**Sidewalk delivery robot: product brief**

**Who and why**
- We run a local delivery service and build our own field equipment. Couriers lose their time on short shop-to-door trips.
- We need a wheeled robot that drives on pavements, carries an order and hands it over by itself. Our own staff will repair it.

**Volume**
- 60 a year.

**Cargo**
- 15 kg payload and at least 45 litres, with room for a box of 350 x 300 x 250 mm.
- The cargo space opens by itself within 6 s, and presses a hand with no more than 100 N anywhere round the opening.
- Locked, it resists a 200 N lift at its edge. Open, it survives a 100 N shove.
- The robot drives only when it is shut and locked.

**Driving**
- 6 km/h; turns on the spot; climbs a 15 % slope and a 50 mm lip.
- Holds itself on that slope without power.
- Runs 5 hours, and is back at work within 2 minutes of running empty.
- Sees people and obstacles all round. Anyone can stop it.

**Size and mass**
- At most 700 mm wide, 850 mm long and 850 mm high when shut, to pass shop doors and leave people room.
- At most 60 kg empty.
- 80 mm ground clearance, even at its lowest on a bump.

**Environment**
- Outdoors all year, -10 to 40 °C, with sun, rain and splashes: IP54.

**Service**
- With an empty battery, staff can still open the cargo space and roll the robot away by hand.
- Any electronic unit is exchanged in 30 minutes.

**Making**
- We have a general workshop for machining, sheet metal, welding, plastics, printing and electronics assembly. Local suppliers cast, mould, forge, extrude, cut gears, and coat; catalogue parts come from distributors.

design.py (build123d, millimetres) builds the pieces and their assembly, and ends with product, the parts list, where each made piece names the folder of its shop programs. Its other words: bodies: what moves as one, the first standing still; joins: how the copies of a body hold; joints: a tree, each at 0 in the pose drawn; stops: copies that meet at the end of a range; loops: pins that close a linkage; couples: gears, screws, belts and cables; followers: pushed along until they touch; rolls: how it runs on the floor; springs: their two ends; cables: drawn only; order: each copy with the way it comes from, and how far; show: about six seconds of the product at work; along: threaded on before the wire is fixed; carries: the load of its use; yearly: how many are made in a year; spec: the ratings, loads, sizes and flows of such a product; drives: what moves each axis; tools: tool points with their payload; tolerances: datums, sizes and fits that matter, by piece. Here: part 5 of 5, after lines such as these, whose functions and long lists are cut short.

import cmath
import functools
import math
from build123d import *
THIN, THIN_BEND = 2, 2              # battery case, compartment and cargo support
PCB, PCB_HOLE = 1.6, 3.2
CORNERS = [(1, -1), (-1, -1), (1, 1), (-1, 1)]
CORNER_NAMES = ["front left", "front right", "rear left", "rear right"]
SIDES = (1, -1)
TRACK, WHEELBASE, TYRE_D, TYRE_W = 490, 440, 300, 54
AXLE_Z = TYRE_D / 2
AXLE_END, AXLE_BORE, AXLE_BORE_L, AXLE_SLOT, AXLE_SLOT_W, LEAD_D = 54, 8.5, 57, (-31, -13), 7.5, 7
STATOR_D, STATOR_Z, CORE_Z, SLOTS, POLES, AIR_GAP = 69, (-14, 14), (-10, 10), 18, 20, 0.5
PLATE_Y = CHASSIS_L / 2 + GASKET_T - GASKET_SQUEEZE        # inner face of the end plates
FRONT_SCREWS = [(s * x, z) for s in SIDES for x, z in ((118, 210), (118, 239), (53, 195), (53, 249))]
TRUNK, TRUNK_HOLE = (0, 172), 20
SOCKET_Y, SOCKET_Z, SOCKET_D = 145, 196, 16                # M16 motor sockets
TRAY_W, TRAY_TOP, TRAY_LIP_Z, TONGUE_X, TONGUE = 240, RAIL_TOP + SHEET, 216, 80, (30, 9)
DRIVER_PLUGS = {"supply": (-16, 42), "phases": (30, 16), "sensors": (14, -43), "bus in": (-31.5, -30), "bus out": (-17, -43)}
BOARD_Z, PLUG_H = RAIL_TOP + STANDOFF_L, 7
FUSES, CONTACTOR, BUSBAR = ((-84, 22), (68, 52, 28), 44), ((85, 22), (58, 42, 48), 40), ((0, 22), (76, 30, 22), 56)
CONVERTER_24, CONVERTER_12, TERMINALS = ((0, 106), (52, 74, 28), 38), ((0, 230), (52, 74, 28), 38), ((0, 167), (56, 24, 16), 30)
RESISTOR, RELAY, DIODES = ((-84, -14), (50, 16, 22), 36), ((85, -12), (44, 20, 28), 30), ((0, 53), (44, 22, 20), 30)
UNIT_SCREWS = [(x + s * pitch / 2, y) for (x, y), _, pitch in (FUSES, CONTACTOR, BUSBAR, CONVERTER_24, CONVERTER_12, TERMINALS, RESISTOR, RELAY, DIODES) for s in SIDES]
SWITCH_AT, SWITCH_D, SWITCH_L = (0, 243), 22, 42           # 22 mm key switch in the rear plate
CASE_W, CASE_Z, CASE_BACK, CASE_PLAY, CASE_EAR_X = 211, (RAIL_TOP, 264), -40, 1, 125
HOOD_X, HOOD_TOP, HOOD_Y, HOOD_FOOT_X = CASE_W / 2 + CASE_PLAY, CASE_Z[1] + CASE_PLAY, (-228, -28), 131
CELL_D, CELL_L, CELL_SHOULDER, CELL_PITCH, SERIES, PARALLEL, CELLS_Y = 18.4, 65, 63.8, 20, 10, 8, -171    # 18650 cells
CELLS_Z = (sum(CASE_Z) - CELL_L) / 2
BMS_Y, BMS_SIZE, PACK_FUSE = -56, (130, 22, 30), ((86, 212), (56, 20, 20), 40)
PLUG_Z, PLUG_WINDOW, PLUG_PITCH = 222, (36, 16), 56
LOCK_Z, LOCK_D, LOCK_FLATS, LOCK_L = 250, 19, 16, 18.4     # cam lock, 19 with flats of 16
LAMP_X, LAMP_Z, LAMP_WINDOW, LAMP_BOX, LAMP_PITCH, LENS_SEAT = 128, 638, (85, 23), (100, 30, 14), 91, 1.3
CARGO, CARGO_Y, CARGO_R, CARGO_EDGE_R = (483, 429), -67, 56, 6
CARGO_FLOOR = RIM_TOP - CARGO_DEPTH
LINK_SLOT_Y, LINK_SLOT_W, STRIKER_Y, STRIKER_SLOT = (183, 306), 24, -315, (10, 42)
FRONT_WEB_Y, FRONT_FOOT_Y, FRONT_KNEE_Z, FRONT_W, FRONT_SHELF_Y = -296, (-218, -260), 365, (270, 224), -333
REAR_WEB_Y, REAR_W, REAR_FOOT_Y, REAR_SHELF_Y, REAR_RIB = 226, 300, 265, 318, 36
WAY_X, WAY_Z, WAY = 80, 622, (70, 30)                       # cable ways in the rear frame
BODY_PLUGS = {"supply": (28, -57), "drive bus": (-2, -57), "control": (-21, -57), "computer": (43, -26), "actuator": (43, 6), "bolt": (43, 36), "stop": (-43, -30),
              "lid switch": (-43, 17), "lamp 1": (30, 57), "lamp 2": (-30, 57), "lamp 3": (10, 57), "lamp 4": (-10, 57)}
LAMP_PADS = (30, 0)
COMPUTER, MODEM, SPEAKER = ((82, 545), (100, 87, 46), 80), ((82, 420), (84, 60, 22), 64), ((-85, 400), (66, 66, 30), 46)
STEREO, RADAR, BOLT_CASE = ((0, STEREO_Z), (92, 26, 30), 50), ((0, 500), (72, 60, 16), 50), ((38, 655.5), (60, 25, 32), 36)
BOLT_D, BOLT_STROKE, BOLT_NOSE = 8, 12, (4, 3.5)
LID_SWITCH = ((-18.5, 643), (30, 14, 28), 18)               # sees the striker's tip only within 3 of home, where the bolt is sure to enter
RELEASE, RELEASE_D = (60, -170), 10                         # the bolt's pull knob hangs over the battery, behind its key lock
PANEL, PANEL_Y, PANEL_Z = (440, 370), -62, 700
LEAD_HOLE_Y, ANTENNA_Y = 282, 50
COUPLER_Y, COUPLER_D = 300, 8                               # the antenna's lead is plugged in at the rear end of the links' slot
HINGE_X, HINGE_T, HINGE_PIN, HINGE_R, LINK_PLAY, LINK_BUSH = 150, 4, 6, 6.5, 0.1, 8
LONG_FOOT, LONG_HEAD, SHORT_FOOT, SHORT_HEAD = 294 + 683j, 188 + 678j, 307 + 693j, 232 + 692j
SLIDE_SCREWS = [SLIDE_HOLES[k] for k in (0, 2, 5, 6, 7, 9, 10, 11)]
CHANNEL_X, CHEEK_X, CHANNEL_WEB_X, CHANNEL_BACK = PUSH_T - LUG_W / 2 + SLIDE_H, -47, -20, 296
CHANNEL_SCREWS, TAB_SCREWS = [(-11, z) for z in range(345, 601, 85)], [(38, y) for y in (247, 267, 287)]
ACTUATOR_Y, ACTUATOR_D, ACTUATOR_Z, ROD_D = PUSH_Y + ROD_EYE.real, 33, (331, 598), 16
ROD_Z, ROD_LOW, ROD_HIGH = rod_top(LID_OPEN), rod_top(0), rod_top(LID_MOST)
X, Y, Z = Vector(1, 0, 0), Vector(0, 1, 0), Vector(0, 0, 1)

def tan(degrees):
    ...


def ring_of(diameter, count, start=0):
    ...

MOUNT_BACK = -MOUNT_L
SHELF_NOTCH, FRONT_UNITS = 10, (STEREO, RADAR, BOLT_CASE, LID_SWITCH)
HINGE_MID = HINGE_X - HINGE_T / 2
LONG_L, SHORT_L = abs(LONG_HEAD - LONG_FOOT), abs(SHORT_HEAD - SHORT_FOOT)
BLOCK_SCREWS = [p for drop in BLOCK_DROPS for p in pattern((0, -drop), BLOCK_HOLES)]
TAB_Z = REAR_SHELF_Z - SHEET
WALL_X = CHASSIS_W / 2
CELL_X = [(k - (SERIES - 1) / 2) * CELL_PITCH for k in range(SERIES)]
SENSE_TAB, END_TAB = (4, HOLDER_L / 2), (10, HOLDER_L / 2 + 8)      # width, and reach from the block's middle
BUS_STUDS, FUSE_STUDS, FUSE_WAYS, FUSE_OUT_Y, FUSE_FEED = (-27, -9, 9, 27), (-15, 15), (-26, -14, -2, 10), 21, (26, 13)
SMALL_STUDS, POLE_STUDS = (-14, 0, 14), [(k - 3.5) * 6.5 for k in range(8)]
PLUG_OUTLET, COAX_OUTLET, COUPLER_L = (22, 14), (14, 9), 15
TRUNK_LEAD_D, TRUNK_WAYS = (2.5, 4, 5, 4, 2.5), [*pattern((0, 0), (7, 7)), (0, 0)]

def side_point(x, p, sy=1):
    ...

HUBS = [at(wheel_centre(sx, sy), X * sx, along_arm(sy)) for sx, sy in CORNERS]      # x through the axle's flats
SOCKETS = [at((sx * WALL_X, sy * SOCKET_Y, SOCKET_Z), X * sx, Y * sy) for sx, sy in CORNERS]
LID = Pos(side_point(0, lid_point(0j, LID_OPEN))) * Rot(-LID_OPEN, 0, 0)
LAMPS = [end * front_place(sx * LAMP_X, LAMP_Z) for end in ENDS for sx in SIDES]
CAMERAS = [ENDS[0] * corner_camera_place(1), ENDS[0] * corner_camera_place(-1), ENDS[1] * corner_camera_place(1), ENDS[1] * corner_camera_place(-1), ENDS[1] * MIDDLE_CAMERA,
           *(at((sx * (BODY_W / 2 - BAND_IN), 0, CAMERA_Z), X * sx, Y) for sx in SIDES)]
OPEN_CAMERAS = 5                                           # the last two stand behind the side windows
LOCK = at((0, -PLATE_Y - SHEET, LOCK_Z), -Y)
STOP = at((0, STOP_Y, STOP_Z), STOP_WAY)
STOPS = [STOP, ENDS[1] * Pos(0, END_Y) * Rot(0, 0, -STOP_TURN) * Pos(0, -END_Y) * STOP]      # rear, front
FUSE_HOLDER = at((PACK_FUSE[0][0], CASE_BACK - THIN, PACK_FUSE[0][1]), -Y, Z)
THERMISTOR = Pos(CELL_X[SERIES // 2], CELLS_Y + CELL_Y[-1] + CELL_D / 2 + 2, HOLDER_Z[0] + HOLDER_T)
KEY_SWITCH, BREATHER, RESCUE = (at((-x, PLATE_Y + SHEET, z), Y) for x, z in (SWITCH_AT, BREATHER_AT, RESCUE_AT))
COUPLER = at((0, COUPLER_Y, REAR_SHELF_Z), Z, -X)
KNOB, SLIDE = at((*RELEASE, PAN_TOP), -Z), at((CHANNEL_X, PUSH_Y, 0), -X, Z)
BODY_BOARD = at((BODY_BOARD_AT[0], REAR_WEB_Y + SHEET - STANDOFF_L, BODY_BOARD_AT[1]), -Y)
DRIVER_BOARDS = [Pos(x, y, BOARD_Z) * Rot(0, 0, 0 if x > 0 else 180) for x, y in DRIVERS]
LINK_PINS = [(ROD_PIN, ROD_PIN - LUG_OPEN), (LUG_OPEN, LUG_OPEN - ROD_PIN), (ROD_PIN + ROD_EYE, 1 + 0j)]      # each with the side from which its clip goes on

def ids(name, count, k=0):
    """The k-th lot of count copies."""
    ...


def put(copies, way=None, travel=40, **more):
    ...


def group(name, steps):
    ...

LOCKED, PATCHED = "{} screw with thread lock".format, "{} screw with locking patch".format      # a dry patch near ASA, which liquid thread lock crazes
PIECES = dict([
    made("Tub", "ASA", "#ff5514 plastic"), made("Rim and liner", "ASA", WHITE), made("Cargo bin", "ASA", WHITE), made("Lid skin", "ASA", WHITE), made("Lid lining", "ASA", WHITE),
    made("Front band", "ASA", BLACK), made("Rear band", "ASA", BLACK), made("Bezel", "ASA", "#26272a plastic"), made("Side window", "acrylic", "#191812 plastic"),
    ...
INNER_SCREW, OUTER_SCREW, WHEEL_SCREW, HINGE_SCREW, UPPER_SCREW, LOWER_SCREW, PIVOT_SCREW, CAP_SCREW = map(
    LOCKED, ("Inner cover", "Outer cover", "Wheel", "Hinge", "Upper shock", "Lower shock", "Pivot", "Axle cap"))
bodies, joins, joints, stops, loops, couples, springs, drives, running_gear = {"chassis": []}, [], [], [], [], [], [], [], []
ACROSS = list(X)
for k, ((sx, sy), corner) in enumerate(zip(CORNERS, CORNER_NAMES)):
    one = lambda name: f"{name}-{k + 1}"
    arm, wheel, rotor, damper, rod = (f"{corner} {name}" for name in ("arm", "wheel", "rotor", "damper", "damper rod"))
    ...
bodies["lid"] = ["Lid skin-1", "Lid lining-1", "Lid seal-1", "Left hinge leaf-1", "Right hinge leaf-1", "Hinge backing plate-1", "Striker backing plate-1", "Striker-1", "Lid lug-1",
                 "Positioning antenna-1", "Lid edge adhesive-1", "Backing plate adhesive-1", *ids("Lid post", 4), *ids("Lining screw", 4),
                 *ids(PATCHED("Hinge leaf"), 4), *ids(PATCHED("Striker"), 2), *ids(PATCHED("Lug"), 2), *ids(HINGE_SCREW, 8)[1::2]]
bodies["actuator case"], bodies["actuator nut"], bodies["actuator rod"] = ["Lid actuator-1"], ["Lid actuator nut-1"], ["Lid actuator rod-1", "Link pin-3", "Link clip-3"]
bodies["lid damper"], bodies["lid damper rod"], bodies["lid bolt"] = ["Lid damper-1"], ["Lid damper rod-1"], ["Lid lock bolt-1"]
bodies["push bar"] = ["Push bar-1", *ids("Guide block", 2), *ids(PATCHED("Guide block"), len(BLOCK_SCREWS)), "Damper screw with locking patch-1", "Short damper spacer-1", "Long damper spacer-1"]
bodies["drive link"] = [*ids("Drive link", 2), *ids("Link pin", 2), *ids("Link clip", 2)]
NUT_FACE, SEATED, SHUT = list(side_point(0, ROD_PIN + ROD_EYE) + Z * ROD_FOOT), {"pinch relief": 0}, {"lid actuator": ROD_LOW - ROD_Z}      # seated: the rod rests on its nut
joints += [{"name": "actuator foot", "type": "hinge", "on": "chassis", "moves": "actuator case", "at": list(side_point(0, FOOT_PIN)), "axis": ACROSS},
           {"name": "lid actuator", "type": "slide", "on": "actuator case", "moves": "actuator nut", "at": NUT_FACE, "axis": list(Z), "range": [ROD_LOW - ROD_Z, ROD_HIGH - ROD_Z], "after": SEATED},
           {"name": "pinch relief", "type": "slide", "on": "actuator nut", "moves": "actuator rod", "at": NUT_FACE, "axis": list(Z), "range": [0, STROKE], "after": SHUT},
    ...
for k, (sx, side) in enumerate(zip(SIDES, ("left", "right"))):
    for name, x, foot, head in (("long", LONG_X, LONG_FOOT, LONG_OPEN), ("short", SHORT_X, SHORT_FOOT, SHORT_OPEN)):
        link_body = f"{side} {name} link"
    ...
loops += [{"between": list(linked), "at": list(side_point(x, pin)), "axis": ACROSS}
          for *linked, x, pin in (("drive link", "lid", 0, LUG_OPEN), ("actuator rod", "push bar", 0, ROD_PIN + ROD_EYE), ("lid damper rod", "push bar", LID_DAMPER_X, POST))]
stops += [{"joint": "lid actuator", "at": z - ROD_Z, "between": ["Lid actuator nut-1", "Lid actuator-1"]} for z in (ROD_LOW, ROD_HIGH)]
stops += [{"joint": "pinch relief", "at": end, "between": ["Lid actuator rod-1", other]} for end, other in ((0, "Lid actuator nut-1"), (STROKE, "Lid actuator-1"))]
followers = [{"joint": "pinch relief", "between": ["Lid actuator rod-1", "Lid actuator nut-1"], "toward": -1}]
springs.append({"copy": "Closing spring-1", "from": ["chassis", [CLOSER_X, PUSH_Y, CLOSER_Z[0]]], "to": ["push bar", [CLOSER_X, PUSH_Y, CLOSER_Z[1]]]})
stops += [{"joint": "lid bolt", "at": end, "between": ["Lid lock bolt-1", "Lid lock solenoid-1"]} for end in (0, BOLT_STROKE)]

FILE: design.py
drives += [{"joint": "lid actuator", "by": ["Lid actuator-1", "Lid actuator nut-1"], "rated": 200, "peak": 245, "speed": 30, "brake": True},      # its driver limits it to 1 A
           {"joint": "lid bolt", "by": ["Lid lock solenoid-1", "Lid lock bolt-1"], "rated": 10, "peak": 15, "speed": 50}]

# ---------------------------------------------------------------- battery drawer
CELLS = ids("Cell", SERIES * PARALLEL)
ROWS = [ids("Cell", PARALLEL, k) for k in range(SERIES)]
bodies["battery"] = ["Battery tray-1", "Battery cover-1", "Front plate-1", "Battery socket-1", "Battery management board-1", "Key lock body-1", "Key lock O-ring-1", "Key lock nut-1", *CELLS,
                     *ids("Front plate nut", 8), *ids("Front plate screw", 8), *ids("Battery cover nut", 2), *ids("Battery cover screw with thread lock", 2), *ids("Connector screw with thread lock", 2, 1),
                     *ids("Cell holder", 2), *ids("Bus plate", SERIES - 1), *ids("End bus", 2), *ids("Cell pad", 2), *ids("Cell insulator", 2), *ids("Shoulder insulator", SERIES),
                     *ids("Holder standoff", 4), *ids("Holder spacer", 4), *ids(PATCHED("Holder"), 4), "Thermistor-1", "Main fuse-1", *ids(LOCKED("Fuse"), 2)]
bodies["key"] = ["Key lock plug-1", "Lock cam-1", "Lock washer-1", "Lock screw with thread lock-1"]

joints += [{"name": "battery drawer", "type": "slide", "on": "chassis", "moves": "battery", "at": [0, -PLATE_Y, sum(CASE_Z) / 2], "axis": list(-Y), "range": [0, 270], "comes_out": True, "after": {"key lock": 90}},
           {"name": "key lock", "type": "hinge", "on": "battery", "moves": "key", "at": list(LOCK.position), "axis": list(-Y), "range": [0, 90], "after": SEATED,
            "holds_by": ["Key lock plug-1", "Key lock body-1"]}]
stops += [{"joint": "key lock", "at": end, "between": ["Key lock plug-1", "Key lock body-1"]} for end in (0, 90)]
stops.append({"joint": "battery drawer", "at": 0, "between": ["Front plate-1", "Drawer seal-1"]})
LIP_NUTS = [f"Front plate nut-{k + 1}" for k, (x, z) in enumerate(FRONT_SCREWS) if abs(x) < HOOD_X and z > LOCK_Z - 5]
CASE_NUTS = [nut for nut in ids("Front plate nut", 8) if nut not in LIP_NUTS]

for sheet, copies in (("Chassis pan-1", ids("Body nut", 6) + ids("Deck nut", 4) + ids("Wall nut", 12)), ("Battery compartment-1", ids("Compartment nut", 4)),
                      ("Power tray-1", ids("Tray nut", 2) + ids("Driver standoff", 16)),
                      ("Battery tray-1", CASE_NUTS + ids("Battery cover nut", 2) + ids("Holder standoff", 4)), ("Battery cover-1", LIP_NUTS), ("Front frame-1", ids("Rim nut", 2)), ("Cargo support-1", ids("Bin standoff", 2)),
                      ("Rear frame-1", ids("Hinge nut", 4) + ids("Body board standoff", 4)),
                      ("Guide channel-1", [*ids("Channel nut", len(CHANNEL_SCREWS)), *ids("Guide rail nut", len(SLIDE_SCREWS)), *ids("Tab nut", len(TAB_SCREWS))])):
    joins += [[copy, sheet, "press"] for copy in copies]
joins += [[copy, holder, "glue"] for holder in ids("Cell holder", 2) for copy in CELLS]
joins += [[copy, f"Shoulder insulator-{k + 1}", "glue"] for k, row in enumerate(ROWS) for copy in row]
joins += [[copy, f"Bus plate-{k + 1}", "weld"] for k in range(SERIES - 1) for copy in ROWS[k] + ROWS[k + 1]]       # laser spot welds
joins += [[copy, f"End bus-{k + 1}", "weld"] for k, row in enumerate((ROWS[0], ROWS[-1])) for copy in row]
joins += [[f"Link clip-{k}", f"Link pin-{k}", "snap"] for k in (1, 2, 3)] + [[f"Foot pin clip-{k}", f"Foot pin-{k}", "snap"] for k in (1, 2)]
joins.append(["Antenna plug-1", "Antenna socket-1", "press"])      # latched by its push-pull sleeve
joins += [["Grommet-1", "Deck-1", "snap"]] + [[copy, "Rear frame-1", "snap"] for copy in ids("Edge grommet", 2)]
BAND = ["Front band-1", "Rear band-1", "Side window-1", "Side window-2"]
LENSES = ids("Front lamp lens", 2) + ids("Rear lamp lens", 2)
CAMERA_ON = [BAND[0], BAND[0], BAND[1], BAND[1], BAND[1], BAND[2], BAND[3]]
MOUNTS = ids("Corner camera mount", 4) + ids("Camera mount", 3)
TOP_BUSES, BOTTOM_BUSES = ids("Bus plate", SERIES - 1)[::2], ids("Bus plate", SERIES - 1)[1::2] + ids("End bus", 2)
joins += [[a, b, "glue"] for a, b in [                      # elastic polyurethane or foam tape
    *((part, "Tub-1") for part in [*BAND, "Vent membrane-1"]), *((f"Bezel-{k + 1}", part) for k in (0, 1) for part in (BAND[k], *BAND[2:])), *zip(MOUNTS, CAMERA_ON),
    *((f"Lamp housing-{k + 1}", BAND[k // 2]) for k in range(4)), *zip(LENSES, ids("Lamp housing", 4)), *((window, BAND[0]) for window in ids("Stereo window", 2)),
    *zip(ids("Camera dowel", OPEN_CAMERAS), MOUNTS), *(("Band seal-1", part) for part in BAND), ("Drawer seal-1", "End frame-1"), ("End gasket-1", "End frame-2"),
    *((foam, "Cargo bin-1") for foam in [*ids("Wall insulation", 3), "Bin seal-1"]), ("Floor insulation-1", "Cargo support-1"),
    ("Battery management board-1", "Battery tray-1"), ("Cell pad-1", "Battery tray-1"), ("Cell pad-2", "Battery cover-1"), ("Thermistor-1", "Cell holder-1"),
    *((part, f"Cell insulator-{k + 1}") for k, buses in enumerate((BOTTOM_BUSES, TOP_BUSES)) for part in buses),
    *((part, "Lid skin-1") for part in [*ids("Lid post", 4), "Lid edge adhesive-1", "Backing plate adhesive-1"]), ("Backing plate adhesive-1", "Hinge backing plate-1"),
    *((part, "Lid lining-1") for part in ("Lid seal-1", "Lid edge adhesive-1", "Hinge backing plate-1", "Striker backing plate-1", "Positioning antenna-1"))]]
# These are screwed, and bedded in a flange sealant that keeps the water out
joins += [[part, "Chassis pan-1", "glue"] for part in ["Deck-1", *ids("End frame", 2), *ids("Suspension plate", 2)]]


def facing(place, way=Z):
    """Where the place's z points."""
    return (place * Pos(way)).position - place.position


def band_steps(part, lamps, cameras):
    """A piece of the band, with the lamps and cameras behind it."""
    steps = [put(part)]
    for k in lamps:
        out = facing(LAMPS[k])
        steps += [put(f"Lamp housing-{k + 1}", -out), put(LENSES[k], out), put(f"Lamp board-{k + 1}", -out), put(ids("Lamp screw", 2, k), -out, 15)]
    for k in cameras:
        out = facing(CAMERAS[k])
        fitted = [put(f"Camera-{k + 1}", -out, 20)]
        if k < OPEN_CAMERAS:                               # the O-ring, with silicone grease, rides in on the lens barrel
            fitted = [put(f"Camera dowel-{k + 1}", -out, 15), group(f"camera {k + 1}", [put(f"Camera-{k + 1}"), put(f"Lens O-ring-{k + 1}", out, 20)]), put(f"@camera {k + 1}", -out, 20)]
        steps += [put(MOUNTS[k], -out, 20), *fitted, put(ids("Camera screw", 2, k), -out, 15)]
    return steps


LID_UP = facing(LID)
order = [
    put("Chassis pan-1"), put(ids("Body nut", 6) + ids("Deck nut", 4), -Z, 10), *(put(ids("Wall nut", 6, k), -X * sx, 10) for k, sx in enumerate(SIDES)),
    *(step for k, sx in enumerate(SIDES) for step in (put(ids("Socket O-ring", 4)[k::2], X * sx, 10), put(ids("Motor socket", 4)[k::2], X * sx, 20),
                                                      put(ids("Socket nut", 4)[k::2], path=[[-60 * sx, 0, 0], [0, 0, 110]]))),
    group("compartment", [put("Battery compartment-1"), put(ids("Compartment nut", 4), Z, 10), put("Battery plug-1", Y), put(ids("Connector screw with thread lock", 2), -Y, 15)]),
    put("@compartment", -Y, 300), put(ids("Compartment screw", 4), -Z, 15), put(ids("Drawer rail", 2), -Y, 260), put(ids("Drawer rail", 2, 1), Y, 260), put(ids("Rail screw", 8), -Z, 20),
    put("End frame-1", -Y, 20), put("Drawer seal-1", -Y, 20), put("End frame-2", Y, 20), put("End gasket-1", Y, 20),
    *(put(ids("Frame screw", 4, k), X * sx, 15) for k, sx in enumerate(SIDES)),
    *(step for k, sx in enumerate(SIDES) for step in (
        group(f"suspension plate {k + 1}", [put(f"Suspension plate-{k + 1}"), put(ids("Pivot pin", 4)[k::2], X * sx),
                                            put(ids("Pivot nut washer", 4)[k::2], -X * sx), put(ids("Pivot nut with thread lock", 4)[k::2], -X * sx)]),
        put(f"@suspension plate {k + 1}", X * sx), put(ids(LOCKED("Suspension plate"), 6, k), X * sx, 25))),
    *running_gear,
    group("rear plate", [put("Rear plate-1"), put(["Key switch O-ring-1", "Breather O-ring-1", "Rescue socket O-ring-1"], Y, 10), put(["Key switch-1", "Breather-1", "Rescue socket-1"], Y, 50),
                         put(["Key switch nut-1", "Breather nut-1", "Rescue socket nut-1"], -Y, 50)]),
    group("power tray", [put("Power tray-1"), put(ids("Tray nut", 2), -Y, 10), put(ids("Driver standoff", 16), -Z, 15), put(ids("Motor driver board", 4), Z), put(ids(PATCHED("Driver"), 16), Z),
                         put(["Fuse block-1", "Drive contactor-1", "Terminal block-1", "Converter 24 V-1", "Converter 12 V-1", "Control terminal block-1",
                              "Pre-charge resistor-1", "Pre-charge relay-1", "Diode module-1"], Z),
                         put(ids(LOCKED("Tray unit"), len(UNIT_SCREWS)), -Z, 15), put("@rear plate", Y, 60), put(ids("Tray screw", 2), Y, 15)]),
    put(ids("Gasket stop", 4), Y, 10), put("@power tray", Y, 330), put(ids("Rear plate screw", 4), Y, 20),
    group("deck", [put("Deck-1"), put("Grommet-1", Z, 15), put("Release knob O-ring-1", -Z, 10), put("Release knob-1", -Z, 25), put("Release knob nut-1", Z, 20)]),
    put("@deck", Z), put(ids(LOCKED("Deck"), 4), Z, 15),
    put("Plinth-1", Z), put(ids("Body sleeve", 6), Z),
    group("tub", [put("Tub-1"), put("Vent membrane-1", Z, 250), *(step for k, place in enumerate(STOPS) for step in (
        put(f"Stop button O-ring-{k + 1}", facing(place), 10), put(f"Emergency stop button-{k + 1}", facing(place), 50), put(f"Stop button nut-{k + 1}", -facing(place))))]),
    put("@tub", Z, 60), put(ids("Tub bush", 6), Z, 300), put("Base plate-1", Z, 300),
    group("front band", band_steps(BAND[0], (0, 1), (0, 1)) + [put(ids("Stereo window", 2), -Y, 10), put("Bezel-1", -Y, 140)]),
    group("rear band", band_steps(BAND[1], (2, 3), (2, 3, 4)) + [put("Bezel-2", Y, 140)]),
    group("left window", band_steps(BAND[2], (), (5,))), group("right window", band_steps(BAND[3], (), (6,))),
    *(put(f"@{name}", Z, 110) for name in ("left window", "right window", "front band", "rear band")),
    group("front frame", [put("Front frame-1"), put(ids("Rim nut", 2), -Z, 10), put(["Stereo camera-1", "Radar-1", "Lid switch-1"], -Y, 50), put(["Lid lock solenoid-1", "Lid lock bolt-1"], -Y, 50),
                          put(ids(PATCHED("Front unit"), 2 * len(FRONT_UNITS)), Y, 15)]),
    group("lid drive", [put("Guide channel-1"), put(ids("Channel nut", len(CHANNEL_SCREWS)), Y, 70), put(ids("Guide rail nut", len(SLIDE_SCREWS)), X, 10), put(ids("Tab nut", len(TAB_SCREWS)), -Z, 10),
                        put(["Guide rail-1", *ids("Guide block", 2)], Y, 70), put(ids(PATCHED("Guide rail"), len(SLIDE_SCREWS)), -X, 80),
                        put("Push bar-1", path=[[-1, 0, 0], [0, 80, 0]]), put(ids(PATCHED("Guide block"), len(BLOCK_SCREWS)), -X), put(["Lid damper-1", "Lid damper rod-1"], Y, 70),
                        put(["Short damper spacer-1", "Long damper spacer-1", *ids("Foot pin spacer", 3)[1:]], Y, 70), put(["Foot pin-2", "Damper screw with locking patch-1"], -X, 80),
                        put("Closing spring-1", Y, 60), put(["Lid actuator-1", "Lid actuator nut-1", "Lid actuator rod-1"], Y), put("Foot pin spacer-1", Y), put(["Foot pin-1", "Link pin-3"], -X, 80),
                        put(ids("Foot pin clip", 2), Z, 15), put("Link clip-3", Y, 25)]),
    group("rear frame", [put("Rear frame-1"), put(ids("Hinge nut", 4), -Z, 10), put(ids("Body board standoff", 4), Y, 15), put(ids("Edge grommet", 2), -Y, 10),
                         put(["Body board-1", "Vision computer-1", "Modem-1", "Speaker-1"], -Y), put(ids(PATCHED("Body board"), 4), -Y, 12), put(ids(PATCHED("Rear unit"), 6), Y, 15),
                         put("@lid drive", turn={"at": [0, CHANNEL_BACK, TAB_Z], "axis": ACROSS, "angle": 9}, path=[[0, 0, -70], [0, 120, 0]]),
                         put(ids(PATCHED("Channel"), len(CHANNEL_SCREWS)), -Y, 15), put(ids(PATCHED("Tab"), len(TAB_SCREWS)), Z, 15), put("Antenna socket-1", Z, 20), put("Antenna socket nut-1", -Z, 20)]),
    group("cargo support", [put("Cargo support-1"), put(ids("Bin standoff", 2), -Z, 15)]),
    put("@front frame", Z, 400), put("@rear frame", Z, 400), put("@cargo support", Z, 400), put(ids("Body bolt with locking patch", 6), Z, 420), put("Floor insulation-1", Z, 330),
    put("Band seal-1", Z),
    put("Rim and liner-1", Z, 80),
    put(ids("Rim washer", 2), Z, 10), put(ids(PATCHED("Rim"), 2), Z, 15),
    group("bin", [put("Cargo bin-1"), put("Bin seal-1", -Z, 300), *(put(f"Wall insulation-{k + 1}", way, 15) for k, way in enumerate((X, -X, Y)))]),
    put("@bin", Z, 320), put(ids("Bin screw", 2), Z, 15),      # it also passes the fully open lid
    *(step for k, (sx, side) in enumerate(zip(SIDES, ("Left", "Right"))) for step in (
        group(f"{side} hinge", [put(f"{side} hinge base-1"), put(f"Long hinge link-{k + 1}", X * sx, 30), put(f"Short hinge link-{k + 1}", -X * sx, 30), put(ids("Link bush", 2, 2 * k), X * sx),
                                put(ids("Link bush", 2, 2 * k + 1), -X * sx), put(f"{side} hinge leaf-1", LID_UP),
                                put(ids(HINGE_SCREW, 2, 2 * k), X * sx), put(ids(HINGE_SCREW, 2, 2 * k + 1), -X * sx)]),
        put(f"@{side} hinge", Z), put(ids(PATCHED("Hinge base"), 2, k), Z, 140))),
    put("Drive link-1", path=[[4, 0, 0], [0, 0, 60]]), put("Drive link-2", path=[[-4, 0, 0], [0, 0, 60]]), put("Lid lug-1", LID_UP), put(ids("Link pin", 2), -X, 25),
    *(put(f"Link clip-{k + 1}", side_point(0, way).normalized(), 12) for k, (_, way) in enumerate(LINK_PINS[:2])),
    group("lid", [put("Lid lining-1"), put(["Hinge backing plate-1", "Striker backing plate-1", "Positioning antenna-1", *ids("Lid post", 4)], LID_UP),
                  put(["Lid edge adhesive-1", "Backing plate adhesive-1"], in_place="poured"), put("Lid skin-1", LID_UP, 70), put(ids("Lining screw", 4), -LID_UP, 20),
                  put(["Lid seal-1", "Striker-1"], -LID_UP), put(ids(PATCHED("Striker"), 2), -LID_UP, 20)]),
    put("@lid", LID_UP, 80), put(ids(PATCHED("Hinge leaf"), 4) + ids(PATCHED("Lug"), 2), -LID_UP, 25), put("Antenna plug-1", path=[[0, 0, 25], [-60, 0, 0], [0, -700, 0]]),
    group("cell block", [put("Cell holder-1"), put(CELLS, Z, 20), put(["Thermistor-1", *ids("Holder spacer", 4)], Z, 70), put("Cell holder-2", Z, 20),
                         put(ids("Shoulder insulator", SERIES)[::2], Z, 10), put(ids("Shoulder insulator", SERIES)[1::2], -Z, 10), put(TOP_BUSES, Z, 10), put(BOTTOM_BUSES, -Z, 10),
                         put("Cell insulator-1", -Z, 10), put("Cell insulator-2", Z, 10)]),
    group("battery cover", [put("Battery cover-1"), put(LIP_NUTS, Y, 10), put("Cell pad-2", -Z)]),
    group("battery front", [put("Front plate-1"), put("Key lock O-ring-1", -Y, 10), put(["Key lock body-1", "Key lock plug-1"], -Y), put("Key lock nut-1", Y),
                            put("Lock cam-1", Y, 10), put("Lock washer-1", Y, 10), put("Lock screw with thread lock-1", Y, 15)]),
    group("battery", [put("Battery tray-1"), put(CASE_NUTS, Y, 10), put(ids("Battery cover nut", 2), -Y, 10), put(ids("Holder standoff", 4), -Z, 20), put("Battery management board-1", Z, 100),
                      put(["Battery socket-1", "Main fuse-1"], -Y), put(ids("Connector screw with thread lock", 2, 1) + ids(LOCKED("Fuse"), 2), Y, 15),
                      put("Cell pad-1", Z, 100), put("@cell block", Z, 100), put(ids(PATCHED("Holder"), 4), Z, 90), put("@battery cover", Z), put(ids("Battery cover screw with thread lock", 2), Y, 15),
                      put("@battery front", -Y), put(ids("Front plate screw", 8), -Y, 15)]),
    put("@battery", -Y, 280),      # with the key turned; then it is locked
]

# ---------------------------------------------------------------- cables
# 36 V, 70 A peak and 33 A rated: the cells' plus runs through the pack's 70 A fuse, their minus through the management board, to the pack's shrouded socket. From the plug, plus feeds the
# contactor and, through fuses of 7.5 A, both converters; the contactor feeds the four drivers (16 A peak each) through fuses of 20 A. All returns meet on one bar.
# Single leads of 5 are 6 mm2 in silicone, those of 3 are 1.5 mm2, those of 2.5 are 1 mm2, those of 2 are 0.5 mm2. The pack is charged out of the robot, through its socket.
# Pre-charge: a relay fills the drivers' 1200 uF through a fuse of 2 A and 10 ohm (4.2 A at most, 12 ms). The contactor closes once they report the pack's voltage less 2 V;
# its mirror contact must read open before that.
# Key switch. OFF: it opens the loop through the connector's middle pole, and the management board cuts the pack off, as it does when the pack is drawn out.
# RUN: it closes that loop, and feeds the coils of contactor and relay. PUSH: both coils stay open, and a contact tells the safety controller to lift the brakes, so that the robot
# rolls by hand; above 1.7 m/s, which the drivers report when the motors wake them, it closes them again.
# 24 V, 5 A: converter > diode module > body board > return bar, which is also the converter's common minus. The module's other anode is the rescue socket: with a flat, tripped or missing pack, 24 V 2 A from outside
# work the body board, and so PUSH, the lid and the stop buttons. The board makes 5 V for lamps and sensors, and 3.3 V for its safety controller.
# 12 V, 8 A: converter > vision computer, whose USB ports give 5 V to seven cameras, stereo camera, radar, modem and speaker. The modem feeds the antenna.
# Each hub's lead of 7 has three cores of 1.5 mm2 in FEP, each 2.2 across, and ten of 0.14 mm2. From its socket three single leads of 1.5 mm2 run to the driver's bridge,
# the Hall, encoder and thermistor wires to its inputs, and the brake's pair to the control terminal block. A driver falls back from 20 A to 8.5 A in the motor after 3 s, and draws 16 A at most from the pack.
# Body board: two H-bridges for lid actuator and lid bolt; inputs for Hall pulses, bolt switch, lid switch, mirror contact and PUSH; outputs for contactor, relay and brakes;
# four lamp plugs; and CAN to the computer and the drivers. The bolt is thrown, and the robot drives off, only while the lid switch sees the striker.
# Stop: both coils, the four brakes and both H-bridges take their 24 V through the contacts of both stop buttons, all in series, wherever the key stands.
# The buttons' leads share a plug on the body board, and a crimped splice behind it puts them in series.
# Either button, pressed, cuts all six drives and the brakes close, whatever the motors generate. The safety controller, which watches the computer, can open the coils' and the brakes' other ends.
# The leads are tied to the frames in looms, and those to the power tray have a loop of 300 so that it can be drawn out; ties and loops are left out
RED, BLUE, LEAD = "#c02020 plastic", "#2040b0 plastic", "black rubber"
LANE_X, BAY_Y = 266, 170                                    # lanes beside and behind the liner


def cable(d, points, body="chassis", finish=LEAD, starts_on=None, carried=0):
    """A cable through the corners points, each rounded to three diameters. So many of its first places are carried by the body that it starts on."""
    points = [Vector(p) for p in points]
    ways = [(b - a).normalized() for a, b in zip(points, points[1:])]
    places = [(points[0], ways[0])]
    for corner, before, after in zip(points[1:], ways, ways[1:]):
        reach = 3.1 * d * tan(before.get_angle(after) / 2)
        places += [(corner - before * reach, before), (corner + after * reach, after)]
    places.append((points[-1], ways[-1]))
    return {"d": d, "finish": finish, "through": [[starts_on if k < carried else body, list(p), list(way)] for k, (p, way) in enumerate(places)]}


def spot(place, x, y, z):
    return (place * Pos(x, y, z)).position


def arch(start, end, height):
    """From one upright terminal over to another."""
    return [start, Vector(start.X, start.Y, height), Vector(end.X, end.Y, height), end]


def stud(unit, x, y=0):
    return Vector(unit[0][0] + x, unit[0][1] + y, TRAY_TOP + unit[1][2])


def driver_plug(k, name, x=0, y=0):
    return spot(DRIVER_BOARDS[k], DRIVER_PLUGS[name][0] + x, DRIVER_PLUGS[name][1] + y, PCB + PLUG_H)


def from_board(name, y=BAY_Y, x=0):
    """Out of a plug of the body board, x from its middle, as far as the plane y."""
    plug = spot(BODY_BOARD, *BODY_PLUGS[name], PCB + PLUG_H) + X * x
    return [plug, Vector(plug.X, y, plug.Z)]


def edge_of(unit, y, x, way):
    """A port in the upper (1) or lower (-1) side of a unit on a frame."""
    return Vector(unit[0][0] + x, y, unit[0][1] + way * unit[1][1] / 2)


def from_computer(k, z):
    """Out of the k-th port in the computer's upper side, up to z."""
    port = edge_of(COMPUTER, REAR_WEB_Y - 8 - 14 * (k // 5), 40 - 18 * (k % 5), 1)
    return [port, Vector(port.X, port.Y, z)]


def beside_liner(sx, z, y):
    """Forward between liner and tub, as far as y."""
    return [(sx * 170, BAY_Y + 10, z), (sx * LANE_X, BAY_Y - 20, z), (sx * LANE_X, y, z)]


def front_bay(sx, z):
    return [*beside_liner(sx, z, -268), (sx * 215, -302, z)]


def behind_frame(sx, x, z=WAY_Z):
    """Rearward through a cable way."""
    return [(sx * x, REAR_WEB_Y - 22, z), (sx * x, REAR_WEB_Y + 54, z)]


# In the battery. The first row stands on its minus ends and the last on its plus ends, so that the pack's plus is the end bus at +x
MAIN_D, SENSE_D, POLE_X = 5, 1.2, 11
BMS_FRONT, BMS_TOP, SENSE_Y, SOCKET_BACK = BMS_Y - BMS_SIZE[1] / 2, CASE_Z[0] + THIN + BMS_SIZE[2], CELLS_Y + SENSE_TAB[1] - 2, CASE_BACK - THIN - 12
PACK_MINUS, PACK_PLUS = (Vector(x, CELLS_Y + END_TAB[1] - 6, CELLS_Z + MAIN_D / 2) for x in (CELL_X[0], CELL_X[-1]))
FUSE_IN, FUSE_OUT = (spot(FUSE_HOLDER, x, 0, PACK_FUSE[1][2]) for x in FUSE_STUDS)
cables = [cable(MAIN_D, points, "battery", colour) for points, colour in (
    ([PACK_PLUS, FUSE_IN], RED),
    ([FUSE_OUT, (65, SOCKET_BACK - 16, PLUG_Z), (POLE_X, SOCKET_BACK - 16, PLUG_Z), (POLE_X, SOCKET_BACK, PLUG_Z)], RED),
    ([PACK_MINUS, (PACK_MINUS.X, BMS_Y, PACK_MINUS.Z), (-BMS_SIZE[0] / 2, BMS_Y, PACK_MINUS.Z)], LEAD),
    ([(-55, BMS_Y - 6, BMS_TOP), (-50, SOCKET_BACK - 16, PLUG_Z + 2), (-POLE_X, SOCKET_BACK - 16, PLUG_Z), (-POLE_X, SOCKET_BACK, PLUG_Z)], LEAD))]
SENSE_LEADS = [[(PACK_PLUS.X - 4, SENSE_Y, CELLS_Z + SENSE_D / 2), (62, BMS_FRONT - 5, CELLS_Z), (62, BMS_FRONT, CELLS_Z)],
               [spot(THERMISTOR, 0, 0, 10), spot(THERMISTOR, 0, 0, 16), (THERMISTOR.position.X, BMS_FRONT + 3, BMS_TOP + 6), (THERMISTOR.position.X, BMS_FRONT + 3, BMS_TOP)],
               [(0, BMS_Y - 6, BMS_TOP), (0, BMS_Y - 6, PLUG_Z), (0, SOCKET_BACK, PLUG_Z)]]      # from plus, from the thermistor, and the enable loop
for k, x in enumerate(CELL_X[:-1]):                         # and one from each bus plate's tab
    tab, port = Vector(x + CELL_PITCH / 2, SENSE_Y, CELLS_Z + (SENSE_D / 2 if k % 2 else CELL_L - SENSE_D / 2)), Vector(0.7 * (x + CELL_PITCH / 2), BMS_FRONT, BMS_TOP - 8)
    SENSE_LEADS.append([tab, (tab.X, BMS_FRONT - 7, tab.Z), port - Y * 7, port])
cables += [cable(SENSE_D, points, "battery") for points in SENSE_LEADS]

# From the plug on
PLUG_BACK = HOOD_Y[1] + THIN + 12
LIVE, SWITCHED, RETURNS = stud(CONTACTOR, -18), stud(CONTACTOR, 18), [stud(BUSBAR, x) for x in BUS_STUDS]
LIVE_WAYS, SWITCHED_WAYS = ([stud(FUSES, x, s * FUSE_OUT_Y) for x in FUSE_WAYS] for s in (-1, 1))
cables += [cable(MAIN_D, [(POLE_X, PLUG_BACK, PLUG_Z), (POLE_X, 4, PLUG_Z), LIVE + Vector(-3, -1, -3)], finish=RED),
           cable(MAIN_D, [(-POLE_X, PLUG_BACK, PLUG_Z), (RETURNS[1].X, RETURNS[1].Y, PLUG_Z), RETURNS[1]]),
           *(cable(MAIN_D, arch(start, stud(FUSES, FUSE_FEED[0], s * FUSE_FEED[1]), height), finish=RED) for start, s, height in ((LIVE, -1, 244), (SWITCHED, 1, 258)))]
for k, unit in enumerate((CONVERTER_24, CONVERTER_12)):
    cables += [cable(2.5, arch(start, stud(unit, x, -30), 218 + 4 * k), finish=colour) for start, x, colour in ((LIVE_WAYS[k], -12, RED), (RETURNS[2], 9, LEAD))]

# Pre-charge: fuse > resistor > relay > the contactor's far side
(RESISTOR_IN, _, RESISTOR_OUT), (RELAY_IN, RELAY_COIL, RELAY_OUT), (FROM_CONVERTER, FED_24, FROM_RESCUE) = ([stud(unit, x) for x in SMALL_STUDS] for unit in (RESISTOR, RELAY, DIODES))
cables += [cable(2, arch(*ends), finish=RED) for ends in ((LIVE_WAYS[3], RESISTOR_IN, 216), (RESISTOR_OUT, RELAY_IN, 236), (RELAY_OUT, SWITCHED, 238))]

# 24 V from the converter and from the rescue socket
RESCUE_PLUS, RESCUE_MINUS = (spot(RESCUE, sx * 2, 0, -12) for sx in (-1, 1))
cables.append(cable(2.5, arch(stud(CONVERTER_24, -12, 30), FROM_CONVERTER, 218), finish=RED))
cables += [cable(2.5, [port, (port.X, 200, port.Z), (end.X, end.Y, port.Z), end], finish=colour) for port, end, colour in ((RESCUE_PLUS, FROM_RESCUE, RED), (RESCUE_MINUS, RETURNS[3], LEAD))]

# To the key switch: both ends of the enable loop, and four cores for the coils' feed and PUSH. The coils and the mirror contact have their leads to the same terminal block
KEY_PORTS, POLES_AT = [spot(KEY_SWITCH, x, y, -SWITCH_L) for x, y in ring_of(12, 3, 90)], [stud(TERMINALS, x) for x in POLE_STUDS]
for port, d, start in zip(KEY_PORTS, (3.5, 1.5, 1.5), ([POLES_AT[5]], [LIVE_WAYS[2]], [(0, PLUG_BACK, PLUG_Z), Vector(0, PLUG_BACK + 8, PLUG_Z)])):
    cables.append(cable(d, [*start, (start[-1].X, start[-1].Y, port.Z), (math.copysign(14, port.X + 1), TRUNK[1] + 20, port.Z), port - Y * 20, port]))
cables += [cable(3.5, arch(stud(CONTACTOR, 0, 14) - Z * 7, POLES_AT[6], 236)), cable(2.5, arch(RELAY_COIL, POLES_AT[1], 233))]

# To the hubs
PHASE_D, PHASE_PITCH = 3, 5.08
for k, ((sx, sy), corner) in enumerate(zip(CORNERS, CORNER_NAMES)):
    socket, outlet, x = spot(SOCKETS[k], 0, 0, -12), spot(SOCKETS[k], PLUG_OUTLET[0], 0, PLUG_OUTLET[1]), sx * (WALL_X + 5)
    cables.append(cable(LEAD_D, [spot(HUBS[k], 19, 0, STATOR_Z[0] - PCB + 1), spot(HUBS[k], 0, 0, -24), (x, sy * WHEELBASE / 2, AXLE_Z), (x, sy * 266, 158), (x + sx * 5, sy * 260, 205),
                            (outlet.X, sy * 200, SOCKET_Z), outlet], starts_on=f"{corner} arm", carried=4))
    phases = [(PHASE_D, driver_plug(k, "phases", y=sx * pole * PHASE_PITCH), 225 + pole * PHASE_D, pole * PHASE_D) for pole in (-1, 0, 1)]
    for d, plug, height, aside in (*phases, (3, driver_plug(k, "sensors"), 234, 0), (2.5, POLES_AT[0 if sx < 0 else -1], 214, 0)):
        lane, start = sx * 114, socket + Y * aside
        cables.append(cable(d, [start, (lane, start.Y, SOCKET_Z), (lane, start.Y, height), *([(sx * 119, 50, height)] if sy < 0 else []), (plug.X, plug.Y, height), plug]))
    cables += [cable(3, arch(start, driver_plug(k, "supply", pole), 240 + 4 * k), finish=colour) for start, pole, colour in ((SWITCHED_WAYS[k], 2.5, RED), (RETURNS[3 if sx > 0 else 0], -2.5, LEAD))]
cables += [cable(3, arch(driver_plug(a, "bus out"), driver_plug(b, "bus in"), 215), finish=BLUE) for a, b in ((3, 1), (1, 0), (0, 2))]

# The trunk: five leads side by side through the grommet. Plus and return of the 24 V are single leads, the computer's lead has two cores,
# and that from the terminal block has eight for coils, brakes, mirror contact and PUSH
SUPPLY_PITCH = 3.96
COMPUTER_IN, TRUNK_HOLES = edge_of(COMPUTER, REAR_WEB_Y - 14, -46, -1), [(TRUNK[0] + x, TRUNK[1] + y) for x, y in TRUNK_WAYS]
TRUNK_LEADS = [(FED_24, 224, from_board("supply", 176, -SUPPLY_PITCH / 2), RED), (stud(CONVERTER_12, 9, 30), 224, [COMPUTER_IN, COMPUTER_IN - Z * 30], RED),
               (Vector(*TRUNK_HOLES[2], POLES_AT[0].Z - 7), None, from_board("control"), LEAD), (driver_plug(3, "bus in"), 232, from_board("drive bus", 182), BLUE),
               (RETURNS[2], 228, from_board("supply", 176, SUPPLY_PITCH / 2), LEAD)]
for hole, d, (start, height, end, colour) in zip(TRUNK_HOLES, TRUNK_LEAD_D, TRUNK_LEADS):
    rise = arch(start, Vector(*hole, 360), height) if height else [start, (*hole, 360)]
    cables.append(cable(d, [*rise, (end[1].X, end[1].Y, 410), *end[::-1]], finish=colour))

# The bolt's release: a pull cable from the knob, under the liner and up through the front frame's window
RELEASE_PORT = Vector(BOLT_CASE[0][0] + BOLT_CASE[1][0] / 2, STRIKER_Y, BOLT_CASE[0][1])
cables.append(cable(4, [spot(KNOB, 0, 0, -18), (*RELEASE, 336), (64, -200, 352), (70, -250, 360), (76, -280, 400), (76, -280, 470), (84, -306, 530), (94, -304, 636), (84, STRIKER_Y + 4, RELEASE_PORT.Z), RELEASE_PORT]))

# From the body board
BOLT_PORT, ACTUATOR_PORT, STOP_PORT = edge_of(BOLT_CASE, FRONT_WEB_Y - 14, 22, -1), Vector(0, ACTUATOR_Y + ACTUATOR_D / 2, ACTUATOR_Z[0] + 90), spot(STOP, 0, 0, -38)
COMPUTER_BUS = Vector(COMPUTER[0][0] - COMPUTER[1][0] / 2, REAR_WEB_Y - 20, COMPUTER[0][1] - 20)
SWITCH_PORT = Vector(LID_SWITCH[0][0] - LID_SWITCH[1][0] / 2, FRONT_WEB_Y - 12, LID_SWITCH[0][1])
cables += [
    cable(3, [*from_board("computer", 190), (0, 190, COMPUTER_BUS.Z), COMPUTER_BUS - X * 16, COMPUTER_BUS], finish=BLUE),
    cable(4, [ACTUATOR_PORT, ACTUATOR_PORT + Y * 18, (40, 310, 396), (84, 300, 410), (70, 290, 500), *behind_frame(1, 58)[::-1], (15, 180, WAY_Z), *from_board("actuator", 180)[::-1]], starts_on="actuator case", carried=1),
    cable(3, [*from_board("bolt"), *front_bay(1, 566), (BOLT_PORT.X, BOLT_PORT.Y, 566), BOLT_PORT]),
    cable(3, [*from_board("lid switch", 176), *front_bay(-1, 565), (-66, SWITCH_PORT.Y, 565), (-66, SWITCH_PORT.Y, SWITCH_PORT.Z), SWITCH_PORT]),
    cable(3, [*from_board("stop", 186), (-140, 186, 580), *behind_frame(-1, 100), (-50, 304, STOP_PORT.Z + 10), (0, 304, STOP_PORT.Z), STOP_PORT], finish=RED),
    cable(3, [*(p - Z * 4 for p in from_board("stop", 176)), *front_bay(-1, 545), *(spot(STOPS[1], 0, 0, depth) for depth in (-56, -38))], finish=RED)]
for k, place in enumerate(LAMPS):
    pads, plug = spot(place, *LAMP_PADS, -LAMP_BOX[2] - PCB), from_board(f"lamp {k + 1}", 176 + 4 * k)
    sx, back = math.copysign(1, pads.X), spot(place, *LAMP_PADS, -LAMP_BOX[2] - PCB - 10)
    way = [*front_bay(sx, 574), (back.X, back.Y, 590)] if k < 2 else [(plug[1].X, plug[1].Y, WAY_Z + 6), *behind_frame(sx, 68, WAY_Z + 6)]
    cables.append(cable(2.5, [*plug, *way, back, pads]))

# From the computer
for k, place in enumerate(CAMERAS):
    port, back = spot(place, 0, 0, MOUNT_BACK - 14), spot(place, 0, 0, MOUNT_BACK - 23)
    sx, start = math.copysign(1, port.X), from_computer(k + 3, WAY_Z - 6 if k == 4 else 604)
    if k in (5, 6):                                         # side cameras, plugged from below
        port = spot(place, 0, 0, MOUNT_BACK - 8) - Z * 13
        way = [*beside_liner(sx, 604, 40), (port.X, port.Y, 604)]
    elif k < 2:
        way = [*beside_liner(sx, 596, -232), (back.X, back.Y, 600), back]
    elif k < 4:
        way = [(sx * 170, 190, 604), (back.X, back.Y, 604), back]
    else:
        way = [start[1] + Y * 76, back]
    cables.append(cable(2.5, [*start, *way, port]))
STEREO_PORT, RADAR_PORT = edge_of(STEREO, FRONT_WEB_Y - 14, 0, -1), edge_of(RADAR, FRONT_WEB_Y - 8, 0, 1)
cables += [cable(2.5, [*from_computer(k, 600 + 8 * k), *front_bay(sx, z), (port.X, port.Y, z), port]) for k, (sx, z, port) in enumerate(((1, 584, STEREO_PORT), (-1, 556, RADAR_PORT)))]
MODEM_PORT, SPEAKER_PORT = edge_of(MODEM, REAR_WEB_Y - 12, 20, 1), edge_of(SPEAKER, REAR_WEB_Y - 12, 0, 1)
cables += [cable(2.5, [edge_of(COMPUTER, MODEM_PORT.Y, 20, -1), MODEM_PORT]),
           cable(2.5, [edge_of(COMPUTER, MODEM_PORT.Y, -20, -1), (62, MODEM_PORT.Y, 474), (0, 192, 444), (-60, 200, 444), (SPEAKER_PORT.X, SPEAKER_PORT.Y, 444), SPEAKER_PORT])]

# The antenna's lead runs between the lid's skins, and hangs in a loop down to its plug in the links' slot; a second lead joins the socket to the modem
ANTENNA_PORT = edge_of(MODEM, REAR_WEB_Y - 12, 0, 1) + Vector(MODEM[1][0] / 2, 0, -20)
COAX_END = spot(COUPLER, COAX_OUTLET[0], 0, COAX_OUTLET[1])
cables += [cable(2.5, [*(spot(LID, x, y, PANEL_Z + 5) for x, y in ((0, ANTENNA_Y + 27), (0, 95), (70, 140), (70, 262), (0, LEAD_HOLE_Y))), spot(LID, 0, LEAD_HOLE_Y, 680), (-34, 312, 722),
                       (-34, COUPLER_Y, COAX_END.Z), COAX_END], starts_on="lid", carried=10),
           cable(2.5, [spot(COUPLER, 0, 0, -COUPLER_L), (0, COUPLER_Y, 612), (50, COUPLER_Y + 4, 612), *behind_frame(1, 100)[::-1], (144, 204, WAY_Z), (144, ANTENNA_PORT.Y, ANTENNA_PORT.Z), ANTENNA_PORT])]


def pin_holes(face, first, second):
    """Two holes of a hinge, the second placed from the first. The four pieces' errors add up to 0.12 at most, and the pins' play of 0.14 lets the lid settle on its seal."""
    return {"general": "ISO 2768-mK", "datums": [list(face), list(first)], "features": [{"at": list(second), "position": 0.06}]}

tolerances = {f"{name} hinge link": pin_holes((length / 2, 0, -HINGE_T / 2), (0, 0, 0), (length, 0, 0)) for name, length in (("Long", LONG_L), ("Short", SHORT_L))}
tolerances |= {f"{side} hinge {name}": pin_holes(side_point(sx * HINGE_X, (a + b) / 2), side_point(sx * HINGE_MID, a), side_point(sx * HINGE_MID, b))
               for sx, side in zip(SIDES, ("Left", "Right")) for name, a, b in (("base", LONG_FOOT, SHORT_FOOT), ("leaf", LONG_HEAD, SHORT_HEAD))}

product = {
    "name": "Sidewalk delivery robot",
    "yearly": 60,
    "pieces": PIECES,
    "bodies": bodies, "joins": joins, "joints": joints, "stops": stops, "loops": loops, "couples": couples, "followers": followers, "springs": springs, "drives": drives,
    "rolls": {"along": list(-Y), "wheels": [[f"{corner} wheel", f"Tyre-{k + 1}"] for k, corner in enumerate(CORNER_NAMES)]},
    "tools": [{"on": "Cargo bin-1", "at": [0, CARGO_Y, CARGO_FLOOR], "payload_kg": 15}],
    "carries": [{"on": ["Cargo bin-1"], "newtons": 150}],
    "cables": cables,
    "order": order,
    "tolerances": tolerances,
    "show": [{"move": SHUT, "seconds": 1.2}, {"move": {"lid bolt": BOLT_STROKE}, "seconds": 0.3}, {"light": True, "seconds": 0.3},
             {"move": {"roll": 900}, "seconds": 2.2}, {"move": {"lid bolt": 0}, "seconds": 0.3}, {"move": {"lid actuator": ROD_HIGH - ROD_Z}, "seconds": 2}],
    "spec": {"grams": 46000, "volts": 36, "watts": 173, "run_hours": 5, "use": "vehicle, outdoor"},
}
